A university team needs a six-wheeled, radio-driven rover for a desert contest: it drives over sand and rock and brings back soil. We build such machines to order, one customer at a time.

1. One rover this year, with no repeat promised. Materials and bought parts: 10,000 dollars at most.
2. Ready to drive, it weighs 50 kg at most, without a sample.
3. It passes a 1.2 m gap, whether it drives straight or steers.
4. It does 1.5 m/s on the flat and climbs a firm 15° slope without pausing to cool.
5. It turns on the spot, and changes from straight driving to that in 5 s or less.
6. Rocks 100 mm high pass under the body, or under any one wheel with the other five still on the ground.
7. It survives backing one rear wheel into a rock with 489 N.
8. It runs 1.5 h at a mean 260 W from a 25.9 V supply.
9. An arm takes 0.2 litre of soil from the ground ahead of the front wheels. It carries 1 kg, moves 200 mm sideways, 300 mm up and down and 100 mm in and out, and keeps its height without power.
10. The driver's main camera stands at least 0.7 m up and looks 120° to either side. Another camera watches the tool.
11. One button on the outside cuts all drives.
12. It works from -5 to 40 °C in blown sand and light rain.
13. The team's field kit fits 1/4-20, 10-32 and 4-40 socket screws; use no other sizes of these.

We have a general prototype workshop for metal, plastics, composites and electronics, and suppliers for castings, mouldings, circuit boards, finishing and catalogue parts.

## Design

**What 50 kg and a rock ask for**

1. *Load cases.* At the 50 kg limit, with a 1 kg load, the rover weighs 500 N, or 83 N a wheel. A 15° slope pulls with 500 × sin 15° = 129 N. The 489 N rock force acts 124 mm outside the steering axis, which gives 61 N m. An upright scoop driven on to rock gets 213 N from the lift and about 50 N of arm weight, 0.5 m ahead of the arm's rails: 130 N m. Heavy loose items get 5 g.

**Keeping six wheels down**

2. *Three hinged bogies, no springs.* Two side bogies and a cross bogie at the rear meet the frame at three points, so the frame always sits firmly. A 100 mm rock under a middle wheel tilts its bogie by asin(100/381) = 15°, and the frame's own pitch of asin(25/572) = 2.5° adds to it; nylon stops allow 20°. A rigid frame would lift wheels. Rockers with a differential would also work, but need a bar or gears across the body, where the electronics sit.

3. *Hinges.* Three identical milled forks hold 15.9 mm stainless axles in nylon bushings. The rear one is the worst: 489 N × 419 mm = 205 N m over 66 mm between bushings gives 3.1 kN, or 15 MPa on 15.9 × 13.4 mm. Greased ball bearings would need seals against sand. A detent pin ties each axle to its bogie.

4. *One tube section.* Frame and bogies are 6061 box tube, 50.8 × 25.4 × 3.2 mm, TIG-welded. Carbon tube is lighter, but its bonded joints work against the cost aim. At the tail's weld the rock gives 205 N m / 5.44 cm³ = 38 MPa, plus 85 N m / 3.45 cm³ = 25 MPa. As-welded 6061 yields near 110 MPa, so we skip heat treatment.

**Turning without dragging the tyres**

5. *Four steered corners.* Skid steering would drag four tyres sideways: 4 × 83 N × 0.8 × 0.381 m = 101 N m. The wheels give 6 × 30 N × 0.419 m = 75 N m lastingly, so long turns on grippy ground would overheat the motors. At 52° all six wheel axes meet in the middle.

6. *Linear actuators on levers.* A self-locking 512 N actuator steers each corner in 49.8 / 12.7 = 3.9 s. Its lever arm is shortest, 35 mm, at the rear in the spin position. There it gives 18 N m; dragging a locked wheel under double load takes 0.8 × 167 N × 0.124 m = 17 N m. At the usual 83 N it takes half; the double load leaves little for the king pin's friction, which must be measured. The rock needs 61 / 0.0348 = 1,750 N of holding force, and it holds 2,200 N. A planetary gearmotor would need a brake for that.

7. *Acetal king pins.* A 44.2 mm swivel in a 44.5 mm aluminium housing is pin and dry bearing in one. Heating by 20 °C takes 0.1 mm of the 0.3 mm play. A tongue under the lever carries the 61 N m at 26 MPa, and the motor's leads pass through the swivel.

**Driving on sand**

8. *Wheels.* Bought 300 × 180 mm balloon tyres at 2 to 4 psi spread the load; our own would need moulds for six pieces.

9. *Motors.* Each wheel has a 24 V planetary gearmotor of 136 rpm and 4.5 N m: 2.1 m/s, and 6 × 4.5 / 0.15 = 180 N. The gearbox's face lies 1 mm inside the tyre's middle plane, so its own bearing carries the wheel with hardly any overhang. A 6061 sleeve holds the motor. Without brakes the rover could roll on a slope once power is cut. The middle and rear motors therefore have spring-applied ones, 40 mm long, in sleeves that are longer by as much. To stop a moving rover too, each must give 1.5 × 129 N × 0.15 m / 4 = 7.3 N m at the wheel; 0.4 N m on the motor's own shaft gives 0.4 × 26 = 10.4 N m. The hub is 7075: at the motor's stall its key bears with 29.4 N m / 6 mm / (16 × 1.5 mm) = 204 MPa, which would leave 6061 little margin against knocks.

**Digging and lifting**

10. *Straight slides.* A jointed arm, with 1 kg at 0.6 m and 3 kg of its own at 0.3 m, needs 15 N m at the shoulder and a brake. A Tr12 × 3 screw rises at 5°, below its 9° friction angle, and holds unpowered. Two screws give 220 mm across and 351 mm of lift at 20 mm/s. The lift drive is rated at 185 N, for about 5 kg of column and boom plus the load.

11. *Reach.* Four 165 mm links form a diamond that pushes the wrist out by 132 mm. A third screw would lie just behind the digging. At its widest the diamond gives 15 N m / (2 × 0.165 × 0.89) = 51 N before gear losses. Its front pivots sit on a bar that floats 2 mm sideways, so both links push alike.

12. *Arm roots.* The bay's 1.5 mm wall can't carry 130 N m. Two milled knees inside take it to the frame's side tubes.

13. *Scoop.* Folded 5052 sheet with welded sides holds 160 × 22 × 72 mm = 0.25 litre below its rims; a jaw shuts on the lip. Two robot servos drive wrist and jaw.

**Power, leads and sight**

14. *Battery.* 25.9 V × 20 Ah = 518 Wh, or 2.0 h at 260 W. The four wheel brakes take 8 W each while they are released; with these on top it lasts 518 / 292 = 1.8 h. The stop button breaks its main lead.

15. *Wiring.* Drive controllers lie in the bogie tubes under O-ringed windows, so motor leads stay short. Three harnesses run inside the frame and drop through the forks. Actuator leads loop outside, and the arm has one clipped loom with two service loops.

16. *Camera head.* A bought tripod and a pan and tilt unit put the lens at 840 mm. It pans ±135°, with leads in loops behind it. Small cameras watch the tool from the boom and the wrist.

**Making one rover**

- Tubes: sawn and coped, welded, then bored or reamed where pivots run.
- Forks, levers, clevises, brackets, links: milled 6061.
- Bushings, swivels, axles, hubs: turned; swivels are then milled.
- Bay, covers, straps, scoop, hood: laser-cut and folded 5052, with bends that a press brake can reach.
- Gears: hobbed brass. Gear guard and arm controller's box: nylon powder prints, since a mould makes no sense for one.
- Bought: motors, actuators, servos, lead screws, guide shafts, wheels, tripod, cameras, radios, battery.

**Assembly and service**

1. Weld the frame and bogies; fit forks and tripod posts.
2. Pull each harness through frame, fork and bogie, fit the controllers and close the windows; then fit swivels, sleeves and motors.
3. Hang the bogies, then add the actuators.
4. Set the bay and its knees on the frame and tighten the four wing nuts.
5. Build the arm on the bench and screw it to bay and knees.
6. Fit electronics and covers, then wheels, tripod and cameras.

Two latches open the bay. With the tripod off, the rear plugs pulled and the wing nuts undone, bay and arm lift off together.

**Check against the brief**

The changes called for below aren't in the model yet: it still has the wrist servo without a brake, the clevises' stainless upright pivots, and the frame's tubes, sheet and milled parts before lightening.

- Cost: not costed. Materials and bought parts, with the wheel brakes and new wrist servo, must be priced against the 10,000 dollars before any are ordered. The single tube section, dry bushings, bought wheels and absence of moulds serve it.
- Mass 50 kg: missed, by about 0.9 kg and the cables' mass. My estimate is 50.9 kg without them; the wheel brakes and their longer sleeves make up 1.0 kg of it. Before release, the frame's tubes, sheet and milled parts must lose that 0.9 kg and as much as the cables and new wrist servo add, and their strength must be worked out again. The bogies' tubes need their full walls for the windows' seats.
- Gap 1.2 m: met. With the camera looking ahead, 1,032 mm straight, as its tray stands 12 mm outside the right wheels, and 1,077 mm at the widest steering angle. With the camera turned and its leads' loops standing out to the right, at most 539 + 450 + 145 = 1,134 mm.
- Speed: met, 2.1 m/s. Slope: met on firm ground, with 180 - 129 = 51 N left for rolling, if the motors keep their 4.5 N m in closed sleeves at 40 °C; their maker must confirm that.
- Turning on the spot: met, 3.9 s, with the arm raised.
- Rocks: met. 117 mm under the motors' caps; 18° of the bogies' 20° used at the worst wheel.
- 489 N: to be tested. Actuators, lever tongues and tail hold by the figures above. Two weak spots remain: the rear bogie tube, where windows open its top wall close to welds, and the 10-32 threads of the actuators' upright pivots, which the clevises' tipping loads with about 3.3 kN, or 250 MPa. Before release, the tube's bending and twist at the windows must be worked out against the welded 110 MPa. The pivots must become alloy steel, as 304 yields near 210 MPa unless cold-worked.
- Running time: met at room temperature, 1.8 h with the wheel brakes' draw on top of the 260 W. Not shown at -5 °C: 1.5 h takes 438 Wh, or 85% of the rated charge, so we need the battery's cold discharge curve before ordering it.
- Arm: met for volume and strokes, with 0.25 litre, 220, 351 and 132 mm. Holding without power: met by the lift, through the screw's friction, but missed at the wrist. The wrist servo has no brake, so a loaded scoop may sag when power is cut. A servo with a spring-applied brake must replace it, and hold 1.5 × (1.4 + 0.4) = 2.7 N m unpowered; under power it must still yield when the lift presses the scoop on to rock. Carrying 1 kg: to be tested with that servo. The load takes 9.81 N × 0.142 m = 1.4 N m of the present one's 2 N m, and the scoop about 0.4 more. The scoop is open beside the jaw's servo, so it must travel level.
- Cameras: met, 840 mm and ±135°. While the arm's column is raised, it hides a narrow strip of the view to the left.
- Stop button: met. The brakes of the middle and rear wheels grip when power goes, with 10.4 N m each against the 7.3 N m that a 15° slope asks for.
- Sand, rain, temperature: to be tested.
- Screws: met in the parts we make, though the shoulder screws take a 1/8 in key, which the kit may lack; we must ask the team, or supply one. To be checked on the bought motors, servos and electronic units, which often come with M3 holes.
- Battery changes are slow: the strap screws' heads lie under the floor.

design.py (build123d, millimetres) builds the pieces and their assembly, and ends with product, the parts list, where each made piece names the folder of its shop programs. Its other words: bodies: what moves as one, the first standing still; joins: how the copies of a body hold; joints: a tree, each at 0 in the pose drawn; stops: copies that meet at the end of a range; loops: pins that close a linkage; couples: gears, screws, belts and cables; followers: pushed along until they touch; rolls: how it runs on the floor; cables: drawn only; order: each copy with the way it comes from, and how far; show: about six seconds of the product at work; along: threaded on before the wire is fixed; yearly: how many are made in a year; spec: the ratings, loads, sizes and flows of such a product; drives: what moves each axis; tools: tool points with their payload. Part 1 of 5:

FILE: design.py
"""Six-wheeled student three bogies, four steered corners, a Cartesian arm and a camera tripod.

x points to the rover's left, y to its rear, z up; the origin lies on the floor under the middle axle.
"""

from collections import defaultdict, namedtuple
from functools import cache, partial
from math import atan2, cos, degrees, dist, hypot, radians, sin, tan

from build123d import *


# ---------------------------------------------------------------- sizes

# The three screws of the rover: socket caps to ASME B18.3
Thread = namedtuple("Thread", "name label d pitch core clear head_d head_h key bore")
HEAVY = Thread("Heavy", "1/4-20", 6.35, 1.27, 5.1, 6.8, 9.5, 6.35, 4.76, 10.5)
MEDIUM = Thread("Medium", "10-32", 4.83, 0.794, 4.05, 5.3, 7.9, 4.83, 3.97, 8.5)
LIGHT = Thread("Light", "4-40", 2.84, 0.635, 2.25, 3.3, 4.65, 2.84, 2.38, 5.5)
INCH = 25.4
PIVOT_D, PIVOT_HOLE, PIVOT_THREAD = 6.33, 6.4, 9.5  # 1/4 in shoulder screws with a 10-32 end
SET_SCREW_L = 4.8
BREAK = 0.3  # lead-in chamfer of milled seats, and the break of a milled plate's edges
SHEET_BREAK = 0.2  # brushed off the rims of bay and covers
PRESS, PIN_PRESS = 0.09, 0.03  # plastic bushings and steel pins are this much larger than their seats
BARB, RUNNING = 0.2, 0.25  # a plastic bushing's lip behind its seat, and its play before it is pressed in

# Wheels
AXLE_PITCH, HALF_TRACK, WHEEL_Z = 381, 419, 150
TYRE_R, TYRE_WALL, TYRE_STRETCH = WHEEL_Z, 2.5, 1.15
CROWN_R, CROWN_ANGLE, CROWN_FLAT, SHOULDER_R = 450, 6, 4, 45
RIM_R, RIM_LIP_R, RIM_HALF_W, RIM_WALL, RIM_WEB, RIM_RIBS = 55, 62, 83, 2.5, 4, 6
VALVE_R = 80
HUB_D, HUB_BOSS_D, HUB_START, HUB_FLANGE, HUB_L = 70, 28, 1, 8, 21
HUB_SCREW_R, HUB_PIN_D, HUB_PIN_L, HUB_CAP_T, HUB_DOME, HUB_SET_Z, HUB_WINDOW = 25, 6, 16, 5, 12, 14.5, 18
END_WASHER_D, END_WASHER_T = 15, 1.2  # ISO 7093, M5
RIM_SPLIT = HUB_START + HUB_FLANGE + RIM_WEB
KEY_W, KEY_L, WHEEL_KEY_L, KEY_SEAT, KEY_TOP = 4, 16, 20, 3.5, 7.8  # DIN 6885 keys for a 12 mm shaft

# Drive motors and their sleeves, along the axle from the steering axis
MOTOR_D, MOTOR_FACE, GEARBOX_L, INPUT_FLANGE, CAN_L, ENCODER_L, SHAFT_D, SHAFT_L = 52, 123, 65, 34, 50, 22, 12, 23
BRAKE_L = 40  # between can and encoder of the middle and rear motors, whose sleeves are longer by as much
SLEEVE_D, SLEEVE_BORE, SLEEVE_IN, SLEEVE_OUT = 63.5, 52.1, -52, 50
MOTOR_SCREW_AT, MOTOR_SCREW_ANGLE, MOTOR_SCREW_SEAT = 32, 45, 30.5
RED_CAP_L, RED_CAP_WALL = 19, 1.5
SADDLE_SCREW, SADDLE_FOOT, LEAD_HOLE, LEAD_SLOT = 15, 24, 16, (30, 14)
FLUTE_D, FLUTE_R, FLUTE_SPREAD, FLUTES = 60, 8.5, 34, 3  # ways for the leads between sleeve and motor
MOTOR_SOCKET = (12, 28, 16)  # where the motor's leads plug in, in its encoder's cover

# Frame and bogies
TUBE_W, TUBE_H, TUBE_WALL = 50.8, 25.4, 3.175
STEER_X, BOGIE_Z, TAIL_RISE = 295, 197, 63
HINGE_Y = -AXLE_PITCH / 2
FORK_H, FORK_SLAB, FORK_GAP, FORK_EAR, FORK_NOSE_R = 50, 12, 54, 12, 14
FORK_SCREWS = [(x, y) for x in (-33, 33) for y in (-16, 16)]
FRAME_Z = BOGIE_Z + FORK_H + TUBE_H / 2
FRAME_TOP = FRAME_Z + TUBE_H / 2
FRAME_HALF_W, FRAME_CORNER_X, FRAME_ANGLE = 337.4, 198, 26.5
RISER_Y, RISER_ANGLE, TAIL_END = 267, 50, 424
APEX_END = RISER_Y + TUBE_H / sin(radians(RISER_ANGLE))
RISER_L = TAIL_RISE / sin(radians(RISER_ANGLE))
TAIL_START = RISER_Y + TAIL_RISE / tan(radians(RISER_ANGLE))
APEX_GROMMET, HARNESS_HOLE, FRAME_GROMMET, GROMMET_HOLE = (24, 254), 19, 18, 14
SIDE_STUD, CRUSH_D = (75, 140), 9.5
POST_H, POST_WEB, POST_FOOT, POST_FOOT_L, POST_TOP, FOOT_X = 126, 6.5, 9.5, 20, 10, 308
AXLE_D, AXLE_HOLE, BUSH_SEAT, BUSH_FLANGE = 15.9, 16, 19, 1.4
LOCK_PIN_D, LOCK_PIN_HOLE, AXLE_CROSS_HOLE = 5, 5.15, 6
BOGIE_SWING, BOGIE_GROMMET, STOP_AT, STOP_SCREW = 20, 19, 37, 13
STOP_H = (FORK_H - FORK_SLAB) * cos(radians(BOGIE_SWING)) - TUBE_W / 2 * sin(radians(BOGIE_SWING)) - TUBE_H / 2
BOGIE_END_AT, COPE_TIP = 180, 8
WELD_BEVEL, WELD_STOCK = 2.2, 0.5  # a groove for the seam where a housing ends too near the tube for a fillet
WINDOW_L, WINDOW_W, WINDOW_R, WINDOW_T, WINDOW_LEDGE, WINDOW_GAP, ORING_CORD = 78, 41, 8, 2.3, 3, 1.2, 1.5  # 0.090 in sheet
SEAL_LEAD, SEAL_ANGLE, SEAL_ROUND = 0.9, 20, 0.3  # the O-ring's lead-in on window and seat, to ISO 3601-2
SIDE_WINDOWS, REAR_WINDOW = (-99, 136), 212
BOARD_T, DRIVE_BOARD, DRIVE_HOLES, DRIVE_SPACER = 1.6, (68, 32), [(-30, 12), (30, -12)], 4.8

# Steering
HOUSING_D, HOUSING_BORE, SWIVEL_D, HOUSING_FOOT, END_PLAY = 50.8, 44.5, 44.2, 34, 0.8  # the acetal shortens under its screws and in frost
FRONT_LEVER_Z, REAR_LEVER_Z, LEVER_T, LEVER_NOSE_R, LEVER_BOSS = 256, 275, 8, 16, 8
CABLE_WINDOW, LEVER_SINK, END_SINK, FRONT_PORT, REAR_PORT = (40, 14), 4.5, 7.3, (20, 12), 10
TONGUE_W, TONGUE_L, TONGUE_H, TONGUE_PLAY = 12, 42, 8, 0.1  # keys a lever to its swivel
FRONT_LEVER, REAR_LEVER, DOWEL_D, DOWEL_L = 58.8, 76, 4, 20  # with the anchors, one full stroke steers from straight to spin
SPIN_ANGLE = degrees(atan2(AXLE_PITCH, STEER_X))  # all six wheel axes then meet in the middle
TOWER_W, TOWER_LEG, TOWER_X, FRONT_ANCHOR, REAR_ANCHOR = 38, 6, 289, 59.4, 104
TOWER_TOP = FRONT_LEVER_Z + LEVER_T + LEVER_BOSS - BOGIE_Z
PAD_H = REAR_LEVER_Z + LEVER_T - (BOGIE_Z + TAIL_RISE + TUBE_H / 2)
CLEVIS_L, CLEVIS_GAP, CLEVIS_EAR, CLEVIS_BASE, CLEVIS_PIN_Z, EYE_D = 28, 19.4, 6, 6.2, 26, 19
ACTUATOR_GLAND = 31
ACTUATOR_IN, ACTUATOR_STROKE, ACTUATOR_THRUST, ACTUATOR_SPEED = hypot(STEER_X - REAR_ANCHOR, REAR_LEVER), 49.8, 512, 12.7

# Electronics bay
BAY_HALF_W, BAY_FRONT, BAY_REAR, SHEET_T, SHEET_R = 223, -276, 241, 1.5, 1.5
RIDGE_Y, RIDGE_Z, RIDGE_SLOPE, COVER_T = -4, 417, 2, 1
SEAM, SEAL_W, SEAL_SQUEEZE = 2, 5.6, 0.8
FRONT_FACET, REAR_FACET = (102, 9), (71, 12)  # the inner facet's length, the outer one's slope
SIDE_LIP, END_LIP, PEG_X, PEG_DROP, LATCH_X = 9, 14, 60, 9.5, 183
LATCH_SCREWS, KEEPER_SCREWS, LATCH_BAR, CLINCH_HOLE = (16, 34), (13, 22), (-8, 6), 4.2
FLOOR_Z = FRAME_TOP + SHEET_T
LARGE, SMALL, BNC = 22, 15, 12.7  # the sockets' barrels
SOCKET_FLANGE, SOCKET_SCREWS = 33, [(x, y) for x in (-12.3, 12.3) for y in (-12.3, 12.3)]  # MIL-DTL-5015 shell 16
REAR_SOCKETS = [(147, 305, LARGE, "Yellow"), (99, 305, LARGE, "Red"), (-99, 305, LARGE, "Teal"),
                (147, 345, SMALL, "Yellow"), (99, 345, SMALL, "Red"), (-99, 345, SMALL, "Teal"), (-154, 345, SMALL, "Blue"),
                (-154, 305, BNC, "Red"), (-190, 305, BNC, "Yellow")]
FRONT_SOCKETS = [(-179, 326, LARGE, "Red"), (-154, 358, SMALL, "Blue"), (-154, 294, BNC, None), (-204, 294, BNC, None)]
STOP_BUTTON, STOP_BUTTON_D, STOP_KNOB_D = (25, 378), 22, 40  # in the right wall, with a palm's room round it
AERIAL_Y, AERIAL_Z, AERIAL_OUT, RECEIVER_Y, RECEIVER_Z, MOUNT_W, MOUNT_T, MOUNT_GAP = 155, 435, 28, 215, 525, 38, 3, 4
MOUNT_SCREWS, MOUNT_FOOT, AERIAL_HOLE, AERIAL_GROMMET, MOUNT_GUSSET = (335, 358), 325, 16, (188, 298), (28, 14, 42)
BATTERY, BATTERY_X, BATTERY_Y, STRAP_X, STRAP_W, STRAP_FOOT, PAD_T, EDGE_PAD = (220, 130, 72), 16, -72, 60, 25, 16, 3, (50, 14)
SQUEEZED = 0.7 * PAD_T
STRAP_H, STRAP_HALF = BATTERY[2] + 2 * SQUEEZED, BATTERY[1] / 2 + SQUEEZED
STRAP_SCREW = STRAP_HALF + 12
STOP_X, STOP_FOOT, STOP_HOLES = BATTERY[0] / 2 + SQUEEZED, 22, [(13, -10), (13, 10)]
CONVERTERS, CONVERTER_SCREW = [(x, 120) for x in (-195, -150, 150, 195)], 55
COMPUTER_Y, COMPUTER_SCREWS = -212, [(-40, -30), (40, -30)]
BLOCK_Y, BLOCK_SCREWS = 190, [(-10, 0), (10, 0)]
TWO_SCREWS, RADIO_SCREWS = [(-25, 0), (25, 0)], [(y, z) for y in (-56, 56) for z in (-48, 48)]
WALL_UNITS = {"Data radio": (1, -16, 344, RADIO_SCREWS), "Fuse holder": (1, -200, 365, TWO_SCREWS), "Video transmitter": (-1, -60, 350, TWO_SCREWS),
              "Video switch": (-1, 92, 350, TWO_SCREWS), "USB hub": (-1, -200, 365, TWO_SCREWS)}
BACKPLANE, BACKPLANE_Y, BACKPLANE_HOLES, STANDOFF_L = (140, 100), 68, [(x, y) for x in (-52, 52) for y in (-44, 44)], 9.5
SLOTS, CARD, CARD_TONGUE, SLOT_H, CARD_USB = (-24, 2, 28), (84, 62), (42, 8), 14, (-18, 12)
CARD_KEY, CARD_GAP, GUIDE_X, GUIDE_GROOVE, GUIDE_HOOK = 2.8, 1.2, 45, 2, 0.8
BACKPLANE_INLET, BACKPLANE_PLUGS = (62, 14), [(x, 42) for x in (33, 11, -11, -33)]

# Arm: cross slide
BRACKET_T, BRACKET_X, BRACKET_Z, BRACKET_SCREWS = 16, (-127, 201), 280, (32, 67)
RAIL_Y, RAIL_Z, RAIL_PITCH, RAIL_D, RAIL_SEAT, PILOT = -338, 330, 66, 20, 24, 3
CROSS_SCREW_Y, LEAD_D, LEAD, JOURNAL_D, JOURNAL_SEAT = -374, 12, 3, 8, 12  # Tr12 x 3
NUT_D, NUT_SCREW, NUT_FLANGE = 22, 15, 6
KNEE_ROOT, KNEE_TAIL, KNEE_PAD, KNEE_WEB, KNEE_RIM, KNEE_SCREWS = 28.5, 10, 14, 12, 3.5, (20, 42)
KNEE_STEP = KNEE_WEB + INCH
KNEE_BOLTS = [(BRACKET_Z + z - FLOOR_Z, grip) for z, grip in zip(BRACKET_SCREWS, (KNEE_STEP, KNEE_WEB))]
KNEE_STUDS = [(x, HINGE_Y + TUBE_W / 2 + (FRAME_CORNER_X + TUBE_W / 2 / cos(radians(FRAME_ANGLE)) - abs(x)) / tan(radians(FRAME_ANGLE))) for x in BRACKET_X]  # on the side tubes
WASHER_T, BEARING_SINK, CROSS_PLAY, LIFT_PLAY = 1.6, 4, 0.15, 0.5
ARM_X, CHEEK_IN, CHEEK_T, CROSS_GAP = -68, 37, 6, 3
CAM_T, CAM_H, CAM_SCREW, CHEEK_BACK, SWITCH_SCREWS, SWITCH_Z = 6, 30, 8, 16, (-29, -38.5), 23
PLUNGER_Y, PLUNGER_TOP, PLUNGER_TRAVEL, SWITCH_T, SWITCH_PITCH, HOME_TRAVEL = -8.2, 14.3, 1.5, 6.4, 9.5, 1.3
CAM_RAMP_L, CAM_RAMP_H = 1.8, 1.5
ARM_MOTOR_D, ARM_MOTOR_BOSS, ARM_MOTOR_PCD, ARM_SHAFT_L, ARM_MOTOR_L = 36, 19, 28, 20, 78
ARM_MOTOR_SCREWS = [(ARM_MOTOR_PCD / 2 * cos(radians(a)), ARM_MOTOR_PCD / 2 * sin(radians(a))) for a in (45, 135, 225, 315)]
COUPLING_D, COUPLING_L, COUPLING_AT = 18, 28, 6
BOX, BOX_X, BOX_Z, BOX_WALL, BOX_SCREW = (128, 68, 35), 40, 322, 2, 70
ENTRY_W, ENTRY_H, ENTRY_LIP, ENTRY_Z = 76, 28, 2, 19
LOOM_D, CLIP_WALL, CLIP_SCREW, WALL_CLIP, CHEEK_CLIP, TOWER_CLIP = 11, 1.5, 11.5, (-58, 325), (-56, 230), 40
ENTRY_HOLES = {"power": (-30, 7), "USB": (-20, 4.5), "cross motor": (-12, 4.5), "right switch": (-5, 2.5), "loom": (6, LOOM_D), "column": (19, 6), "left switch": (29, 2.5)}
ARM_BOARD, ARM_BOARD_HOLES = (120, 60), [(x, y) for x in (-55, 55) for y in (-25, 25)]
ARM_SOCKETS = {  # the board's sockets: where each stands, and the hole by which its lead comes in
    "battery": (-40, 23, "power"), "USB": (-15, 23, "USB"), "lift": (9, 23, "column"), "reach": (32, 23, "loom"), "cameras": (45.5, 16, "loom"), "12 V": (53.5, 7, "power"), "servos": (53.5, -9, "loom"),
    "cross": (-40, -23, "cross motor"), "right end": (-15, -23, "right switch"), "lift screw": (9, -23, "column"), "lift home": (22, -23, "loom"), "reach home": (33, -23, "loom"), "left end": (44, -23, "left switch")}

# Arm: column
COLUMN_Y, COLUMN_ROD_X, COLUMN_ROD_D, COLUMN_SEAT = -450, 23, 16, 19
GUIDE_Z, GUIDE_H, GUIDE_DEPTH, GUIDE_SCREW = (520, 615), 25, 40, 14
DECK_Z, DECK_T, DECK_HALF_W, DECK_L, DECK_BACK = 462, 12, 35, 224, 15
HEAD_Z, HEAD_T, HEAD_POCKET, SPIKE_Z, SPIKE_D = 985, 16, 9, 1160, 6
GEAR_TEETH, GEAR_MODULE, GEAR_W, GEAR_HUB_D, GEAR_L, GEAR_BACKLASH = 40, 1, 6, 20, 14, 0.1
GEAR_CENTRES = GEAR_TEETH * GEAR_MODULE
GUARD_H, GUARD_SCREW, ENCODER_SCREW = 44, (29.5, 19), 9
COLUMN_COLLAR, LIFT_SWITCH_X, PAYLOAD_KG = 7, 12, 1
LIFT_RANGE = (-300, GUIDE_Z[0] - COLUMN_COLLAR - DECK_Z)
OVERLOAD = 1.5 / 1.3  # the drivers cut at 1.5 A, and the small 24 V motors take 1.3 A at their rated load

# Arm: boom, diamond and scoop
CRANK_X, CRANK_Y, LINK_L, LINK_W, LINK_T, CRANK_ANGLE = 19.5, -95, 165, 18, 6, 55
LINK_Z, LINK_BOSS, LINK_SPACER, CRANK_Z, CRANK_H, CRANK_HUB_D = 0.2, 3.5, 3.2, 13, 8.8, 26
REACH_TEETH, REACH_MODULE, REACH_GEAR_Z = 26, 1.5, 2
REACH_SPAN = 2 * LINK_L * cos(radians(CRANK_ANGLE))
REACH_MOTOR_D, REACH_MOTOR_L, REACH_BOSS, REACH_PCD, REACH_FACE, REACH_SHAFT_L = 42, 125, 28, 35, 30, 29
REACH_SCREWS = [(REACH_PCD / 2 * cos(radians(a)), REACH_PCD / 2 * sin(radians(a))) for a in (45, 135, 225, 315)]
STAND_W, STAND_H, STAND_PLATE, STAND_SPIGOT, STAND_WALL, STAND_SCREWS = 60, 24, 12, 8, (22, 34), [(-24, 28), (24, 28)]
NIP_GUARD = (28, 6)
MAST_WALL, MAST_H, MAST_SCREWS, PEAK_H = 3, 100, [(-8, 90), (8, 90)], 145
SLIDE_BLOCKS, SLIDE_BLOCK, SLIDE_SCREW, SLIDE_COLLAR = (-100, -196), (66, 20, 30), 6, 2
SLIDE_ROD_X, SLIDE_ROD_Z, SLIDE_ROD_D, SLIDE_SEAT, SLIDE_ROD_L = 20, -28, 12, 15, 280
SLIDER_HALF_W, SLIDER_REAR, SLIDER_FRONT, SLIDER_H, SLIDER_SOCKET, WRIST_Y = 32, 20, -30, 42, 12, -9
LINK_BAR, BAR_FLOAT, SERVO_SINK = (53, 14, 12.5), 2, 21.5
SLIDER_Y = CRANK_Y - REACH_SPAN
ROD_END = SLIDER_REAR - SLIDER_SOCKET + SLIDE_ROD_L
REACH_RANGE = (DECK_L + SLIDER_Y + SLIDER_REAR, SLIDER_Y + ROD_END - SLIDE_BLOCKS[0] - SLIDE_BLOCK[1] / 2 - SLIDE_COLLAR)  # from the deck's nose to the rods' washers
SERVO_TAIL, SERVO_HORN, HORN_SCREW, SERVO_LOOP = 48, 24, 8, 28
SERVO_SCREWS = [(x, z) for x in (-10, 10) for z in (-13, 13)]
YOKE_T, YOKE_WEB, YOKE_HALF_H, WRIST_PITCH = 2, 30, 17, 10
SCOOP_HALF_W, SCOOP_FLOOR, SCOOP_FLAT, SCOOP_RAMP, SCOOP_LIP, JAW_BACK, JAW_GAP = 38, -46, 172, 25, 52, 21, 0.05
JAW_Y = -(YOKE_WEB + 2 * YOKE_T + SERVO_TAIL)
CAMERA, CAMERA_SCREWS = 26, [(-9, 8), (9, 8)]

# Tripod and camera head
APEX, TRIPOD_TOP, TRIPOD_STUD, SPIDER_DROP, SPIDER_R = (-450, -476, 655), 61, 4.5, 46, 30  # the apex is the middle of the head's ball
LEG_START, LEG_TOP, LEG_D = 20, 240, (13, 16, 19, 22)
FEET = {"Left": (FOOT_X, HINGE_Y, FRAME_TOP + POST_H), "Right": (-FOOT_X, HINGE_Y, FRAME_TOP + POST_H),
        "Rear": (0, AXLE_PITCH, FRAME_TOP + TAIL_RISE)}
PLATFORM_T, PAN_Y, PAN_SCREWS, JUNCTION_SCREWS = 6, 10, [(-20, 44), (20, 44)], [(-20, 82), (20, 82)]
PLATFORM_WINDOWS = [(12, 37), (51, 75)]
TILT_LOOP, CAMERA_LOOP = 110, 145  # how far the leads' loops stand behind the pan axis
PAN_BASE_H, TILT_Z, CRADLE_TOP, TRAY_T, CRADLE_SCREWS, ZOOM_SCREWS = 16, 63, 27, 2, [(x, y) for x in (-35, 35) for y in (-12, 12)], [(0, -30), (0, 30)]
HOOD_W, HOOD_H, HOOD_L, HOOD_T, HOOD_FOOT, SIDE_CAMERA = 56, 54, 100, 1, 10, (56, -18)

# ---------------------------------------------------------------- features

X, Y, Z = Vector(1, 0, 0), Vector(0, 1, 0), Vector(0, 0, 1)
CUT = Mode.SUBTRACT
SIDES = (1, -1)


def toward(at, axis):
    """The place at a point whose z runs along an axis."""
    return Plane(origin=at, z_dir=axis).location


def both(half):
    return -half, half


def block(x, y, z, radius=0, mode=Mode.ADD):
    """A block between limits in x, y and z, its upright edges rounded."""
    extrude(Plane.XY.offset(min(z)) * outline([(x[i], y[j], radius) for i, j in ((0, 0), (1, 0), (1, 1), (0, 1))]), abs(z[1] - z[0]), dir=Z, mode=mode)


def rod(d, at, along, length, mode=Mode.ADD):
    with Locations(toward(at, along)):
        Cylinder(d / 2, length, align=(Align.CENTER, Align.CENTER, Align.MIN), mode=mode)


def hole(d, at, along, depth):
    rod(d, at, along, depth, CUT)


def bore(d, at, along, depth):
    """A seat or pilot with a lead-in chamfer."""
    r = d / 2
    revolve(toward(at, along) * (Plane.XZ * outline([(0, 0), (r + BREAK, 0), (r, BREAK), (r, depth), (0, depth)])), Axis(at, along), mode=CUT)


def counterbore(size, at, along, depth, through):
    hole(size.clear, at, along, through)
    hole(size.bore, at, along, depth)


def tapped(size, at, along, depth):
    """A blind thread; its tap drill runs two pitches further and ends in its point."""
    floor = depth + 2 * size.pitch
    drill = [(0, 0), (size.d / 2, 0), (size.d / 2, depth), (size.core / 2, depth), (size.core / 2, floor), (0, floor + 0.18 * size.core)]
    revolve(toward(at, along) * (Plane.XZ * outline(drill)), Axis(at, along), mode=CUT)


def outline(corners):
    """A sketch through corners (x, y) or (x, y, radius)."""
    points, arcs = [Vector(*c[:2]) for c in corners], []
    for k, corner in enumerate(corners):
        p = points[k]
        if len(corner) > 2 and corner[2]:
            a, b = (points[k - 1] - p).normalized(), (points[(k + 1) % len(points)] - p).normalized()
            half = radians(a.get_angle(b)) / 2
            run = corner[2] / tan(half)
            arcs.append((p + a * run, p + (a + b).normalized() * (corner[2] / sin(half) - corner[2]), p + b * run))
        else:
            arcs.append((p,))
    with BuildSketch() as sketch:
        with BuildLine():
            for arc, following in zip(arcs, arcs[1:] + arcs[:1]):
                if len(arc) == 3:
                    ThreePointArc(*arc)
                if (arc[-1] - following[0]).length > 1e-5:
                    Line(arc[-1], following[0])
        make_face()
    return sketch.sketch


def pad(plane, sketch, thickness, mode=Mode.ADD):
    """Extrudes a sketch, or a list of corners, from a plane."""
    extrude(plane * (outline(sketch) if isinstance(sketch, list) else sketch), thickness, dir=plane.z_dir, mode=mode)


def turn(profile, mode=Mode.ADD):
    """Revolves corners (r, z) about z."""
    revolve(Plane.XZ * outline(profile), Axis.Z, mode=mode)


def ring_profile(inside, outside, z0, z1, edge=0.4):
    """The section of a ring with its four edges chamfered."""
    a, b = inside / 2, outside / 2
    return [(a, z0 + edge), (a + edge, z0), (b - edge, z0), (b, z0 + edge), (b, z1 - edge), (b - edge, z1), (a + edge, z1), (a, z1 - edge)]


def rounded(length, width, radius, at=(0, 0)):
    return [(at[0] + i * length / 2, at[1] + j * width / 2, radius) for i, j in ((-1, -1), (1, -1), (1, 1), (-1, 1))]


def teardrop(r0, r1, length):
    """Two circles, the second at (length, 0), and their tangents."""
    s = (r0 - r1) / length
    c = (1 - s * s) ** 0.5
    with BuildSketch() as sketch:
        with BuildLine():
            ThreePointArc((r0 * s, r0 * c), (-r0, 0), (r0 * s, -r0 * c))
            Line((r0 * s, -r0 * c), (length + r1 * s, -r1 * c))
            ThreePointArc((length + r1 * s, -r1 * c), (length + r1, 0), (length + r1 * s, r1 * c))
            Line((length + r1 * s, r1 * c), (r0 * s, r0 * c))
        make_face()
    return sketch.sketch


def hexagon(flats):
    return [(flats / 3 ** 0.5 * cos(radians(a)), flats / 3 ** 0.5 * sin(radians(a))) for a in range(0, 360, 60)]


def box_tube(x0, x1):
    """The chassis tube along x, lying flat."""
    block((x0, x1), both(TUBE_W / 2), both(TUBE_H / 2))
    block((x0, x1), both(TUBE_W / 2 - TUBE_WALL), both(TUBE_H / 2 - TUBE_WALL), mode=CUT)


def bend(panel, a, b, angle, t, r):
    """Adds a bend to the edge a-b of a sheet panel, which lies to the left of it; a positive angle folds up.

    Returns the plane of the next panel: x runs back from b to a, y away from the bend."""
    start, end = panel.from_local_coords(a), panel.from_local_coords(b)
    along, up = (start - end).normalized(), panel.z_dir
    hinge = Axis(end + up * (t + r if angle > 0 else -r), along if angle > 0 else -along)
    revolve(Face(Wire.make_polygon([start, end, end + up * t, start + up * t])), hinge, abs(angle))
    origin = hinge.position + (end - hinge.position).rotate(Axis((0, 0, 0), hinge.direction), abs(angle))
    return Plane(origin=origin, x_dir=along, z_dir=up.rotate(Axis((0, 0, 0), hinge.direction), abs(angle)))


def flange(panel, a, b, angle, t, r, shape, broken=0):
    """A bend and the panel behind it: a rectangle of that height, or corners. Its free edges may be broken."""
    plane, width = bend(panel, a, b, angle, t, r), dist(a, b)
    with BuildPart(mode=Mode.PRIVATE) as leaf:
        pad(plane, shape if isinstance(shape, list) else [(0, 0), (width, 0), (width, shape), (0, shape)], t)
        if broken:
            chamfer(leaf.edges().filter_by(plane).filter_by(lambda edge: plane.to_local_coords(edge.center()).Y > broken), broken)
    add(leaf.part)
    return plane


def tab(width, height, radius):
    return [(0, 0), (width, 0), (width, height, radius), (0, height, radius)]


# ---------------------------------------------------------------- fasteners and small standard parts

def make_screw(size, length):
    with BuildPart() as screw:
        r, h = size.head_d / 2, size.head_h
        turn([(0, -length), (size.d / 2, -length), (size.d / 2, 0), (r, 0), (r, 0.9 * h), (r - 0.1 * h, h), (0, h)])
        pad(Plane.XY.offset(0.45 * h), hexagon(size.key), h, CUT)
    return screw.part


def make_shoulder_screw(length):
    with BuildPart() as screw:
        rod(HEAVY.head_d, (0, 0, 0), Z, MEDIUM.head_h)
        rod(PIVOT_D, (0, 0, 0), -Z, length)
        rod(MEDIUM.d, (0, 0, -length), -Z, PIVOT_THREAD)
        pad(Plane.XY.offset(2), hexagon(INCH / 8), 3, CUT)
    return screw.part


def make_set_screw():
    with BuildPart() as screw:
        turn([(0, 0), (1.2, 0), (MEDIUM.d / 2, 1.2), (MEDIUM.d / 2, SET_SCREW_L), (0, SET_SCREW_L)])
        pad(Plane.XY.offset(SET_SCREW_L - 2), hexagon(LIGHT.key), 2, CUT)
    return screw.part


def make_nut(d, flats, height):
    with BuildPart() as nut:
        pad(Plane.XY, hexagon(flats), height)
        hole(d, (0, 0, 0), Z, height)
    return nut.part


def make_clinch_nut():
    with BuildPart() as nut:
        turn([(LIGHT.d / 2, -COVER_T), (CLINCH_HOLE / 2 + 0.01, -COVER_T), (CLINCH_HOLE / 2 + 0.01, 0), (3.2, 0), (3.2, 1.8), (LIGHT.d / 2, 1.8)])
    return nut.part


def make_wing_nut():
    with BuildPart() as nut:
        turn([(0, 0), (6.5, 0), (5, 7), (0, 7)])
        for s in SIDES:
            pad(Plane.XZ.offset(-1.2), [(4 * s, 1), (7 * s, 1), (16 * s, 10, 3), (10 * s, 16, 3), (4 * s, 6)], 2.4)
        hole(HEAVY.d, (0, 0, 0), Z, 16)
    return nut.part


def make_pin(d, length):
    with BuildPart() as pin:
        turn([(0, 0), (d / 2 - 0.4, 0), (d / 2, 0.8), (d / 2, length - 0.8), (d / 2 - 0.4, length), (0, length)])
    return pin.part


def make_spacer(inside, outside, length):
    with BuildPart() as spacer:
        rod(outside, (0, 0, 0), Z, length)
        hole(inside, (0, 0, 0), Z, length)
    return spacer.part


def make_grommet(d, wall):
    with BuildPart() as grommet:
        r = d / 2
        turn([(r - 2, -wall - 1.5), (r, -wall - 1.5), (r + 0.9, -wall), (r, -wall), (r, 0), (r + 3, 0), (r + 3, 2, 1.5), (r - 2, 2)])
    return grommet.part


def make_cable_clip():
    """A P-clip on z = 0: its screw stands at the origin, and the loom runs along y."""
    with BuildPart() as clip:
        r = LOOM_D / 2 + CLIP_WALL
        rod(2 * r, (CLIP_SCREW, -5, r), Y, 10)
        block((-5, CLIP_SCREW), both(5), (0, 2), 1)
        hole(LOOM_D, (CLIP_SCREW, -5, r), Y, 10)
        hole(LIGHT.clear, (0, 0, 0), Z, 2)
    return clip.part


def make_ring_terminal():
    """Its barrel points along x."""
    with BuildPart() as terminal:
        pad(Plane.XY, teardrop(3.5, 2, 8), 0.8)
        rod(4.5, (7, 0, 2.25), X, 11)
        hole(2, (12, 0, 2.25), X, 6)
        hole(LIGHT.clear, (0, 0, 0), Z, 0.8)
    return terminal.part


def make_bushing(shaft, seat, length, collar_d, collar, barb=0):
    """A flanged plastic bushing; the flange's seat lies on z = 0 and the body runs down. One that no shoulder keeps in has a barb."""
    a, b, c = (shaft + RUNNING) / 2, (seat + PRESS) / 2, collar_d / 2
    nose = [(b - 0.3, -length - 1.8), (b + barb, -length - 0.7), (b + barb, -length - 0.3), (b, -length - 0.1)] if barb else [(b - 0.3, -length), (b, -length + 0.8)]
    with BuildPart() as bushing:
        turn([(a, nose[0][1]), *nose, (b, 0), (c, 0), (c, collar), (a + 0.4, collar), (a, collar - 0.4)])
    return bushing.part


def make_shaft(d, length, size):
    """A hard-anodised guide shaft, sold cut to length and tapped at both ends."""
    with BuildPart() as shaft:
        turn([(0, 0), (d / 2 - 0.5, 0), (d / 2, 0.5), (d / 2, length - 0.5), (d / 2 - 0.5, length), (0, length)])
        hole(size.d, (0, 0, 0), Z, 3.5 * size.d)
        hole(size.d, (0, 0, length), -Z, 3.5 * size.d)
    return shaft.part


# ---------------------------------------------------------------- frame

def stud_hole(x, y):
    """A bay screw's head passes the lower wall and bears on the upper one."""
    counterbore(HEAVY, (x, y, -TUBE_H / 2), Z, TUBE_WALL, TUBE_H)


def fork_holes(hinge):
    """Each fork screw clamps the lower wall through a sleeve that passes the upper one."""
    for x, y in FORK_SCREWS:
        hole(HEAVY.clear, (hinge + x, y, TUBE_H / 2), -Z, TUBE_H)
        hole(CRUSH_D + 0.2, (hinge + x, y, TUBE_H / 2), -Z, TUBE_WALL)
    hole(HARNESS_HOLE, (hinge, 0, -TUBE_H / 2), Z, TUBE_WALL)


def make_front_tube():
    with BuildPart() as tube:
        box_tube(-FRAME_HALF_W, FRAME_HALF_W)
        for s in SIDES:
            fork_holes(s * STEER_X)
            pad(Plane.XZ.offset(-TUBE_W / 2), rounded(44, 15, 7, (s * (FRAME_CORNER_X + 29), 0)), TUBE_WALL, CUT)  # the harness, in a braided sleeve, comes in from the side tube
    return tube.part


def side_tube_plane(s):
    """A side tube's middle plane: x runs from the front tube toward the apex."""
    a = radians(FRAME_ANGLE)
    return Plane(origin=(s * (FRAME_CORNER_X + TUBE_W / 2 / cos(a)), HINGE_Y + TUBE_W / 2, FRAME_Z), x_dir=(-s * sin(a), cos(a), 0), z_dir=Z)


SIDE_TUBE_L = (APEX_END - HINGE_Y - TUBE_W / 2) / cos(radians(FRAME_ANGLE))


def make_side_tube(s):
    def local(x, y):
        return tuple(side_tube_plane(s).to_local_coords(Vector(s * x, y, FRAME_Z)))[:2]

    with BuildPart() as tube:
        box_tube(-TUBE_W, SIDE_TUBE_L + TUBE_W)
        front = HINGE_Y + TUBE_W / 2
        pad(Plane.XY.offset(-TUBE_H), [local(0, front), local(STEER_X, front), local(STEER_X, APEX_END), local(0, APEX_END)], 2 * TUBE_H, Mode.INTERSECT)
        hole(FRAME_GROMMET, (*local(*APEX_GROMMET), TUBE_H / 2), -Z, TUBE_WALL)
        for x, y in (SIDE_STUD, KNEE_STUDS[s > 0]):
            stud_hole(*local(abs(x), y))
    return tube.part


def make_left_frame_tube():
    return make_side_tube(1)


def make_right_frame_tube():
    return make_side_tube(-1)


RISER_FOOT, TAIL_MITRE = 90 - RISER_ANGLE, RISER_ANGLE / 2


def make_tail_riser():
    """x runs up the slope; the upper face starts at x = 0."""
    with BuildPart() as tube:
        box_tube(0, RISER_L)
        h = TUBE_H / 2
        pad(Plane.XZ.offset(-TUBE_W), [(0, h), (TUBE_H * tan(radians(RISER_FOOT)), -h), (RISER_L - TUBE_H * tan(radians(TAIL_MITRE)), -h), (RISER_L, h)], 2 * TUBE_W, Mode.INTERSECT)
        hole(FRAME_GROMMET, (0.55 * RISER_L, 0, h), -Z, TUBE_WALL)
    return tube.part


def make_tail_tube():
    with BuildPart() as tube:
        length, h, hinge = TAIL_END - TAIL_START, TUBE_H / 2, AXLE_PITCH - TAIL_START
        box_tube(0, length)
        pad(Plane.XZ.offset(-TUBE_W), [(0, h), (0, -h), (TUBE_H * tan(radians(TAIL_MITRE)), -h)], 2 * TUBE_W, CUT)
        fork_holes(hinge)
        hole(MEDIUM.d, (hinge, 0, h), -Z, TUBE_WALL)
    return tube.part


def make_tripod_post():
    """An open bracket that the fork's two outer screws hold on the frame. The origin lies over the fork; x runs outward."""
    with BuildPart() as post:
        web, w, top = FRAME_HALF_W - STEER_X - POST_WEB / 2, TUBE_W / 2, POST_H - POST_TOP
        block((web, web + POST_WEB), both(w), (0, POST_H))
        block((web - POST_FOOT_L, web), both(w), (0, POST_FOOT))
        nose = FOOT_X - STEER_X - CLEVIS_L / 2
        pad(Plane.XY.offset(top), [(nose, -w, 20), (web, -w), (web, w), (nose, w, 20)], POST_TOP)
        hole(MEDIUM.d, (FOOT_X - STEER_X, 0, top), Z, POST_TOP)
        for x, y in FORK_SCREWS[2:]:
            hole(HEAVY.clear, (x, y, 0), Z, POST_FOOT)
    return post.part


# ---------------------------------------------------------------- bogie hinges

def make_hinge_fork():
    """The axle runs along x."""
    with BuildPart() as fork:
        half, slab, w = FORK_GAP / 2 + FORK_EAR, FORK_H - FORK_SLAB, TUBE_W / 2
        pad(Plane.YZ.offset(-half), [(-w, FORK_H), (-w, slab), (-10.5, -FORK_NOSE_R, FORK_NOSE_R - 0.5), (10.5, -FORK_NOSE_R, FORK_NOSE_R - 0.5), (w, slab), (w, FORK_H)], 2 * half)
        pad(Plane.XZ.offset(-TUBE_W), [(-FORK_GAP / 2, -20), (FORK_GAP / 2, -20), (FORK_GAP / 2, slab, 6.5), (-FORK_GAP / 2, slab, 6.5)], 2 * TUBE_W, CUT)
        hole(BUSH_SEAT, (-half, 0, 0), X, 2 * half)
        hole(HARNESS_HOLE, (0, 0, FORK_H), -Z, FORK_SLAB)
        for x, y in FORK_SCREWS:
            tapped(HEAVY, (x, y, FORK_H), -Z, 15)
    return fork.part


def make_hinge_bushing():
    return make_bushing(AXLE_D, BUSH_SEAT, FORK_EAR, 25, BUSH_FLANGE)


def make_hinge_axle():
    with BuildPart() as axle:
        half, r = FORK_GAP / 2 + FORK_EAR, AXLE_D / 2
        turn([(0, -half), (r - 1, -half), (r, 1 - half), (r, half - 1), (r - 1, half), (0, half)])
        hole(AXLE_CROSS_HOLE, (-r, 0, 0), X, AXLE_D)  # passes the pin's ball
        tapped(LIGHT, (0, 0, half), -Z, 7)  # for the lead that earths the bogie across its nylon bushings
    return axle.part


def make_quick_release_pin():
    with BuildPart() as pin:
        turn([(0, -TUBE_H - 6), (1.7, -TUBE_H - 6), (LOCK_PIN_D / 2, -TUBE_H - 5), (LOCK_PIN_D / 2, 0), (4, 0), (4, 2), (2.5, 2), (2.5, 9), (0, 9)])
        with Locations((LOCK_PIN_D / 2 - 0.55, 0, -TUBE_H - 0.9)):
            Sphere(1, rotation=(0, 90, 0))  # the sprung ball
        with Locations((0, 0, 16)):
            Torus(10, 0.75, rotation=(90, 0, 0))
    return pin.part


def make_bogie_stop():
    with BuildPart() as stop:
        block(both(6), both(20), (0, STOP_H), 3)
        for s in SIDES:
            counterbore(LIGHT, (0, s * STOP_SCREW, STOP_H), -Z, 5, STOP_H)
    return stop.part


# ---------------------------------------------------------------- bogies

def seal_lead_in(part, rim, face):
    """Ramps a rim of the upper face, past which an O-ring is pushed, and rounds both edges of the ramp."""
    top = face.center().Z
    chamfer(rim, SEAL_LEAD * tan(radians(SEAL_ANGLE)), SEAL_LEAD, reference=face)
    ramps = part.faces(Select.LAST).filter_by(lambda f: top - SEAL_LEAD < f.position_at(0.5, 0.5).Z < top - 0.01)
    fillet(ramps.edges().filter_by(Plane.XY), SEAL_ROUND)


def bogie_tube_features(tube, windows):
    """Axle, pin, grommet and stop holes about x = 0, and a controller's window at each place."""
    top = TUBE_H / 2
    hole(AXLE_HOLE, (0, -TUBE_W / 2, 0), Y, TUBE_W)
    hole(LOCK_PIN_HOLE, (0, 0, top), -Z, TUBE_H)
    for s in SIDES:
        hole(GROMMET_HOLE, (s * BOGIE_GROMMET, 0, top), -Z, TUBE_WALL)
        for y in both(STOP_SCREW):
            hole(LIGHT.d, (s * STOP_AT, y, top), -Z, TUBE_WALL)
    for x in windows:
        pad(Plane.XY.offset(top - WINDOW_T), rounded(WINDOW_L, WINDOW_W, WINDOW_R, (x, 0)), WINDOW_T, CUT)
        face = tube.faces().sort_by(Axis.Z)[-1]
        seal_lead_in(tube, face.inner_wires().sort_by(lambda wire: abs(wire.bounding_box().center().X - x))[0].edges(), face)
        pad(Plane.XY, rounded(WINDOW_L - 2 * WINDOW_LEDGE, WINDOW_W - 2 * WINDOW_LEDGE, WINDOW_R - WINDOW_LEDGE, (x, 0)), top, CUT)
        for u, v in DRIVE_HOLES:
            hole(LIGHT.d, (x + u, v, -top), Z, TUBE_WALL)


def cope(x, s):
    """The seat of a housing, with a weld groove in the upper (s = 1) or lower wall."""
    r, face = HOUSING_D / 2, s * TUBE_H / 2
    section = [(0, -face), (r, -face), (r, face - s * WELD_BEVEL), (r + WELD_BEVEL, face), (0, face)]
    revolve(Pos(x, 0, 0) * (Plane.XZ * outline(section)), Axis((x, 0, 0), Z), mode=CUT)


def make_side_bogie_tube():
    """x runs to the rear."""
    with BuildPart() as tube:
        box_tube(HINGE_Y + COPE_TIP, BOGIE_END_AT)
        cope(HINGE_Y, -1)
        bogie_tube_features(tube, SIDE_WINDOWS)
    return tube.part


def make_rear_bogie_tube():
    with BuildPart() as tube:
        box_tube(COPE_TIP - STEER_X, STEER_X - COPE_TIP)
        for s in SIDES:
            cope(s * STEER_X, 1)
        bogie_tube_features(tube, both(REAR_WINDOW))
    return tube.part


def saddle():
    """The seat on a motor sleeve, whose axis is x."""
    hole(SLEEVE_D, (-HOUSING_D, 0, 0), X, 2 * HOUSING_D)


def make_bogie_end():
    """The origin lies on the middle wheel's axis."""
    with BuildPart() as end:
        w, front, top = TUBE_W / 2, BOGIE_END_AT + HINGE_Y, BOGIE_Z + TUBE_H / 2 - WHEEL_Z
        pad(Plane.XY.offset(SADDLE_FOOT), [(-w, front), (w, front), (w, w, w), (-w, w, w)], top - SADDLE_FOOT)
        saddle()
        hole(LEAD_HOLE - 4, (0, 0, 0), Z, top - 6)
        hole(LEAD_HOLE - 4, (0, front, BOGIE_Z - WHEEL_Z - 1), Y, -front)
        for s in SIDES:
            counterbore(MEDIUM, (s * SADDLE_SCREW, 0, top), -Z, END_SINK, top)
    return end.part


def make_housing(lever_z, tube_z, welded):
    """A swivel's bearing tube, its origin on the wheel's axis and its cable window toward +y. The end beside the weld (1: the upper) is faced afterward."""
    with BuildPart() as housing:
        a, b = HOUSING_BORE / 2, HOUSING_D / 2
        free, faced = (HOUSING_FOOT, lever_z - WHEEL_Z - END_PLAY)[::welded]
        edge = welded * BREAK
        turn([(a, free + edge), (a + BREAK, free), (b - BREAK, free), (b, free + edge), (b, faced), (a + BREAK, faced), (a, faced - edge)])
        pad(Plane.XZ.offset(-HOUSING_D), rounded(*CABLE_WINDOW, 6, (0, tube_z - WHEEL_Z)), HOUSING_D, CUT)
    return housing.part


def make_front_housing():
    return make_housing(FRONT_LEVER_Z, BOGIE_Z, -1)


def make_rear_housing():
    return make_housing(REAR_LEVER_Z, BOGIE_Z + TAIL_RISE, 1)


def make_anchor_tower():
    """The origin lies on the bogie's axle; the nose reaches toward the frame."""
    with BuildPart() as tower:
        foot = TUBE_H / 2
        side = [(68, foot), (92, foot), (76, TOWER_TOP, 5), (44, TOWER_TOP), (44, TOWER_TOP - 6.5), (54, TOWER_TOP - 6.5, 6.5)]
        pad(Plane.YZ.offset(-TOWER_W / 2), side, TOWER_W)
        arch = TOWER_W / 2 - TOWER_LEG
        pad(Plane.XZ.offset(-100), [(-arch, 0), (arch, 0), (arch, TOWER_TOP - 14, 8.5), (-arch, TOWER_TOP - 14, 8.5)], 60, CUT)
        hole(MEDIUM.d, (0, FRONT_ANCHOR, TOWER_TOP), -Z, 30)
    return tower.part


def make_anchor_pad():
    with BuildPart() as anchor:
        block(both(18), both(18), (0, PAD_H), 4)
        hole(MEDIUM.d, (0, 0, PAD_H), -Z, PAD_H)
    return anchor.part


def make_window():
    with BuildPart() as window:
        pad(Plane.XY, rounded(WINDOW_L - 2 * WINDOW_GAP, WINDOW_W - 2 * WINDOW_GAP, WINDOW_R - WINDOW_GAP), WINDOW_T)
        face = window.faces().sort_by(Axis.Z)[-1]
        seal_lead_in(window, face.edges(), face)
    return window.part


def make_window_o_ring():
    with BuildPart() as ring:
        path = outline(rounded(WINDOW_L - WINDOW_GAP, WINDOW_W - WINDOW_GAP, WINDOW_R - WINDOW_GAP / 2)).wire()
        with BuildSketch(Plane(origin=path @ 0, z_dir=path % 0)):
            Circle(ORING_CORD / 2)
        sweep(path=path)
    return ring.part


def make_board(size, holes):
    with BuildPart() as board:
        pad(Plane.XY, rounded(*size, 3), BOARD_T)
        for x, y in holes:
            hole(3.2, (x, y, 0), Z, BOARD_T)
    return board.part


def make_drive_controller():
    return make_board(DRIVE_BOARD, DRIVE_HOLES)


# ---------------------------------------------------------------- steering

def swivel_body(lever_z, tube_z):
    """King pin and plain bearing in one. The lever's tongue lies in the slot of its head, and the motor's leads rise through it."""
    top, r = lever_z - WHEEL_Z, SWIVEL_D / 2
    turn([(0, SADDLE_FOOT), (HOUSING_D / 2, SADDLE_FOOT), (HOUSING_D / 2, HOUSING_FOOT), (r, HOUSING_FOOT), (r, top - 1), (r - 1, top), (0, top)])
    saddle()
    block(both(TONGUE_W / 2), both(HOUSING_D), (top - TONGUE_H - 0.5, top), mode=CUT)
    hole(LEAD_HOLE, (0, 0, 0), Z, min(tube_z - WHEEL_Z + FRONT_PORT[1] / 2, top - TONGUE_H - 7))
    for s in SIDES:
        hole(MEDIUM.clear, (s * SADDLE_SCREW, 0, top), -Z, top)
    hole(DOWEL_D + 0.05, (0, 0, top), -Z, DOWEL_L - LEVER_T + 1)


def make_front_swivel():
    """Its one port faces the bogie tube, and 15 mm of it stay in the housing's window at full lock, on either side of the rover."""
    with BuildPart() as swivel:
        swivel_body(FRONT_LEVER_Z, BOGIE_Z)
        pad(Plane.XZ, rounded(*FRONT_PORT, 5.5, (0, BOGIE_Z - WHEEL_Z)), -HOUSING_D, CUT)
    return swivel.part


def make_rear_swivel():
    """One port serves the left corner and one the right: each stays in its housing's window, and the other stays behind the wall."""
    with BuildPart() as swivel:
        swivel_body(REAR_LEVER_Z, BOGIE_Z + TAIL_RISE)
        for s in SIDES:
            hole(REAR_PORT, (0, 0, BOGIE_Z + TAIL_RISE - WHEEL_Z - 2), (s, 1, 0), HOUSING_D)
    return swivel.part


def make_lever(length, boss, screw_angle):
    """The arm points along x. The tongue, across the line of the screws, carries the steering torque: 26 MPa on the acetal at 61 N m."""
    with BuildPart() as lever:
        screws = Plane.XY.rotated((0, 0, screw_angle))
        pad(Plane.XY, teardrop(HOUSING_D / 2, LEVER_NOSE_R, length), LEVER_T)
        pad(screws, rounded(TONGUE_W - TONGUE_PLAY, TONGUE_L, 2), -TONGUE_H)
        if boss:
            rod(2 * LEVER_NOSE_R - 4, (length, 0, LEVER_T), Z, boss)
        hole(MEDIUM.d, (length, 0, 0), Z, LEVER_T + boss)
        hole(DOWEL_D - PIN_PRESS, (0, 0, -TONGUE_H), Z, LEVER_T + TONGUE_H)
        for x in both(SADDLE_SCREW):
            counterbore(MEDIUM, screws.from_local_coords((x, 0, LEVER_T)), -Z, LEVER_SINK, LEVER_T)
    return lever.part


def make_front_lever():
    return make_lever(FRONT_LEVER, LEVER_BOSS, 0)


def make_rear_lever():
    return make_lever(REAR_LEVER, 0, 90)


def make_clevis():
    """Swivels about z; its cross pin runs along y."""
    with BuildPart() as clevis:
        half, a, top = CLEVIS_GAP / 2 + CLEVIS_EAR, CLEVIS_L / 2, CLEVIS_PIN_Z + 8
        pad(Plane.XZ.offset(-half), [(-a, 0), (a, 0), (a, CLEVIS_BASE + 2), (7, top, 7), (-7, top, 7), (-a, CLEVIS_BASE + 2)], CLEVIS_EAR + CLEVIS_GAP + PIVOT_THREAD)
        block(both(CLEVIS_L), both(CLEVIS_GAP / 2), (CLEVIS_BASE, top), mode=CUT)
        hole(PIVOT_HOLE, (0, 0, 0), Z, CLEVIS_BASE)
        hole(PIVOT_HOLE, (0, half, CLEVIS_PIN_Z), -Y, CLEVIS_EAR)
        hole(MEDIUM.d, (0, -CLEVIS_GAP / 2, CLEVIS_PIN_Z), -Y, PIVOT_THREAD)
    return clevis.part


def eye(at):
    rod(EYE_D, Vector(at) - Y * (EYE_D / 2), Y, EYE_D)


def make_actuator_case():
    """The rear eye's pin is y; the rod leaves along x, with the motor above it."""
    with BuildPart() as case:
        eye((0, 0, 0))
        block((0, 16), both(EYE_D / 2), both(8))
        for x0, x1, w in ((15, 24, 38), (24, 25, 36), (25, 47, 38), (47, 48, 36), (48, 58, 38)):  # gear case with its two seams
            pad(Plane.YZ.offset(x0), rounded(w, w + 34, w / 2, (0, 19)), x1 - x0)
        rod(34, (58, 0, 36), X, 66)
        rod(35, (124, 0, 36), X, 5)
        rod(12, (129, 0, 36), X, 2)
        for x0, x1, d in ((58, 70, 30), (70, 71, 29), (71, 176, 30)):  # the tube with the seam of its foot
            rod(d, (x0, 0, 0), X, x1 - x0)
        for at, way in (((129, 0, 47.5), X), ((129, 0, 24.5), X), ((15, 0, 47), -X), ((15, -12, 19), -X), ((15, 12, 19), -X)):  # screws of the motor's cap and the gear case
            rod(6, at, way, 1.6)
            pad(Plane(origin=Vector(at) + way * 0.6, z_dir=way), hexagon(2.5), 1, CUT)
        rod(9, (ACTUATOR_GLAND, 0, 53), Z, 7)  # the lead's gland
        hole(EYE_D + 0.2, (60, 0, 0), X, 116)
        hole(PIVOT_HOLE, (0, -EYE_D, 0), Y, 2 * EYE_D)
    return case.part


def make_actuator_collar():
    with BuildPart() as collar:
        rod(32, (176, 0, 0), X, 12)
        hole(EYE_D + 0.1, (176, 0, 0), X, 12)
    return collar.part


def make_actuator_rod():
    """The origin lies in the front eye."""
    with BuildPart() as push_rod:
        rod(EYE_D, (9, 0, 0), -X, 150)
        hole(PIVOT_HOLE, (0, -EYE_D, 0), Y, 2 * EYE_D)
    return push_rod.part


# ---------------------------------------------------------------- wheel drives: z runs outward along the axle, x up

MOTOR_SCREW_WAYS = [Vector(cos(radians(a)), sin(radians(a)), 0) for a in both(MOTOR_SCREW_ANGLE)]

def flute():
    """A slot with round ends along an arc about +x."""
    with BuildSketch() as sketch:
        with BuildLine():
            arc = CenterArc((0, 0), FLUTE_D / 2 - FLUTE_R, -FLUTE_SPREAD, 2 * FLUTE_SPREAD)
        SlotArc(arc, 2 * FLUTE_R)
    return sketch.sketch


def make_motor_sleeve(brake=0):
    """The leads come down through the slot, and run to the motor's rear end in the flutes on either side of the upper rib."""
    with BuildPart() as sleeve:
        inner = SLEEVE_IN - brake
        turn(ring_profile(SLEEVE_BORE, SLEEVE_D, inner, SLEEVE_OUT, 0.5))
        for k in range(FLUTES):
            pad(Plane.XY.offset(inner).rotated((0, 0, 360 * (k + 0.5) / FLUTES)), flute(), LEAD_SLOT[1] / 2 - inner, CUT)
        pad(Plane.YZ, rounded(*LEAD_SLOT, 5.5), SLEEVE_D, CUT)
        for s in SIDES:
            hole(MEDIUM.d, (0, 0, s * SADDLE_SCREW), X, SLEEVE_D)
        for way in MOTOR_SCREW_WAYS:
            hole(MEDIUM.clear, Z * MOTOR_SCREW_AT, way, SLEEVE_D)
            hole(MEDIUM.bore, Z * MOTOR_SCREW_AT + way * MOTOR_SCREW_SEAT, way, 5)
    return sleeve.part


def make_long_motor_sleeve():
    return make_motor_sleeve(BRAKE_L)


MOTOR_TAIL = MOTOR_FACE - GEARBOX_L - INPUT_FLANGE - CAN_L - ENCODER_L


def make_drive_motor(brake=0):
    """The sleeve's two radial screws go into the solid flange between can and gearbox."""
    with BuildPart() as motor:
        r, gear, can = MOTOR_D / 2, MOTOR_FACE - GEARBOX_L, MOTOR_FACE - GEARBOX_L - INPUT_FLANGE - CAN_L
        tail = MOTOR_TAIL - brake
        turn([(0, tail), (r - 3, tail, 2), (r - 3, can), (r, can, 1),
              (r, can + CAN_L - 1), (r - 1, can + CAN_L), (r, can + CAN_L + 1), (r, gear - 1), (r - 1, gear), (r, gear + 1), (r, MOTOR_FACE - 8),
              (r - 0.6, MOTOR_FACE - 7.5), (r, MOTOR_FACE - 7), (r, MOTOR_FACE - 1), (r - 1, MOTOR_FACE), (16, MOTOR_FACE), (16, MOTOR_FACE + 1), (SHAFT_D / 2 + 0.03, MOTOR_FACE + 1),
              (SHAFT_D / 2 + 0.03, MOTOR_FACE - 25), (0, MOTOR_FACE - 25)])
        for way in MOTOR_SCREW_WAYS:
            hole(MEDIUM.d, Z * MOTOR_SCREW_AT + way * r, -way, 7)
            for s in SIDES:
                hole(4.2, Z * MOTOR_FACE + way * (20 * s), -Z, 8)  # the gearbox's own mounting holes stay empty
        block((MOTOR_SOCKET[0], r), both(MOTOR_SOCKET[1] / 2), (tail, tail + MOTOR_SOCKET[2]), mode=CUT)
    return motor.part


SHAFT_END = MOTOR_FACE + SHAFT_L - (HALF_TRACK - STEER_X)
KEY_PLANE = Plane(origin=(KEY_SEAT, 0, SHAFT_END - 1 - WHEEL_KEY_L / 2), x_dir=Z, z_dir=X)


def make_drive_shaft():
    """The origin lies in the middle of the tyre."""
    with BuildPart() as shaft:
        r = SHAFT_D / 2 - 0.01
        turn([(0, SHAFT_END - SHAFT_L - 25), (r, SHAFT_END - SHAFT_L - 25), (r, SHAFT_END - 0.5), (r - 0.5, SHAFT_END), (0, SHAFT_END)])
        pad(KEY_PLANE, rounded(WHEEL_KEY_L, KEY_W, KEY_W / 2), KEY_W, CUT)
        hole(MEDIUM.d, (0, 0, SHAFT_END), -Z, 12)
    return shaft.part


def make_key(length):
    with BuildPart() as key:
        pad(Plane.XY, rounded(length, KEY_W, KEY_W / 2), KEY_W)
    return key.part


def make_wheel_hub():
    with BuildPart() as hub:
        a, b, c = SHAFT_D / 2, HUB_BOSS_D / 2 - 0.05, HUB_D / 2
        turn([(a + 0.5, 0), (c - 0.5, 0), (c, 0.5), (c, HUB_FLANGE), (b, HUB_FLANGE), (b, HUB_L - 1), (b - 1, HUB_L), (a, HUB_L), (a, 0.5)])
        block((0, KEY_TOP), both(KEY_W / 2), (0, HUB_L), mode=CUT)
        hole(MEDIUM.d, (0, 0, HUB_SET_Z), X, HUB_BOSS_D)
        for s in SIDES:
            hole(MEDIUM.d, (s * HUB_SCREW_R, 0, 0), Z, HUB_FLANGE)
            hole(HUB_PIN_D - PIN_PRESS, (0, s * HUB_SCREW_R, 0), Z, HUB_FLANGE)
        with PolarLocations(HUB_SCREW_R - 1, 4, 45):
            Cylinder(HUB_WINDOW / 2, HUB_FLANGE, align=(Align.CENTER, Align.CENTER, Align.MIN), mode=CUT)
    return hub.part


def make_hub_cap():
    """Its dome covers the screw in the shaft's end."""
    with BuildPart() as cap:
        r, recess, dome = HUB_D / 2, HUB_BOSS_D / 2, HUB_DOME
        turn([(0, dome), (recess, dome), (recess, 0.5), (recess + 0.5, 0), (r, 0), (r, HUB_CAP_T - 0.5), (r - 0.5, HUB_CAP_T), (recess + 2, HUB_CAP_T), (recess + 2, dome + 0.5), (recess + 1, dome + 1.5), (0, dome + 1.5)])
        for s in SIDES:
            hole(MEDIUM.clear, (s * HUB_SCREW_R, 0, 0), Z, HUB_CAP_T)
    return cap.part


def make_rim_half(s):
    """s = 1 is the outer half. The stock wheel's centre tube is gone; its ribs remain."""
    with BuildPart() as rim:
        web, lip, inside = RIM_SPLIT + s * RIM_WEB, s * RIM_HALF_W, RIM_R - RIM_WALL
        turn([(HUB_BOSS_D / 2, RIM_SPLIT), (RIM_R, RIM_SPLIT), (RIM_R, lip), (RIM_LIP_R, lip), (RIM_LIP_R, lip + 5 * s, 2.5), (inside, lip + 5 * s, 4), (inside, web), (HUB_BOSS_D / 2, web)])
        for k in range(RIM_RIBS):
            pad(Plane.XZ.rotated((0, 0, 360 * k / RIM_RIBS)).offset(-1), [(HUB_D / 2 + 2, web - s), (RIM_R - 1, web - s), (RIM_R - 1, web + 45 * s), (HUB_D / 2 + 2, web + 8 * s)], 2)
        for k in SIDES:
            hole(MEDIUM.clear, (k * HUB_SCREW_R, 0, RIM_SPLIT), Z * s, RIM_WEB)
            hole(HUB_PIN_D + 0.15, (0, k * HUB_SCREW_R, RIM_SPLIT), Z * s, RIM_WEB)
    return rim.part
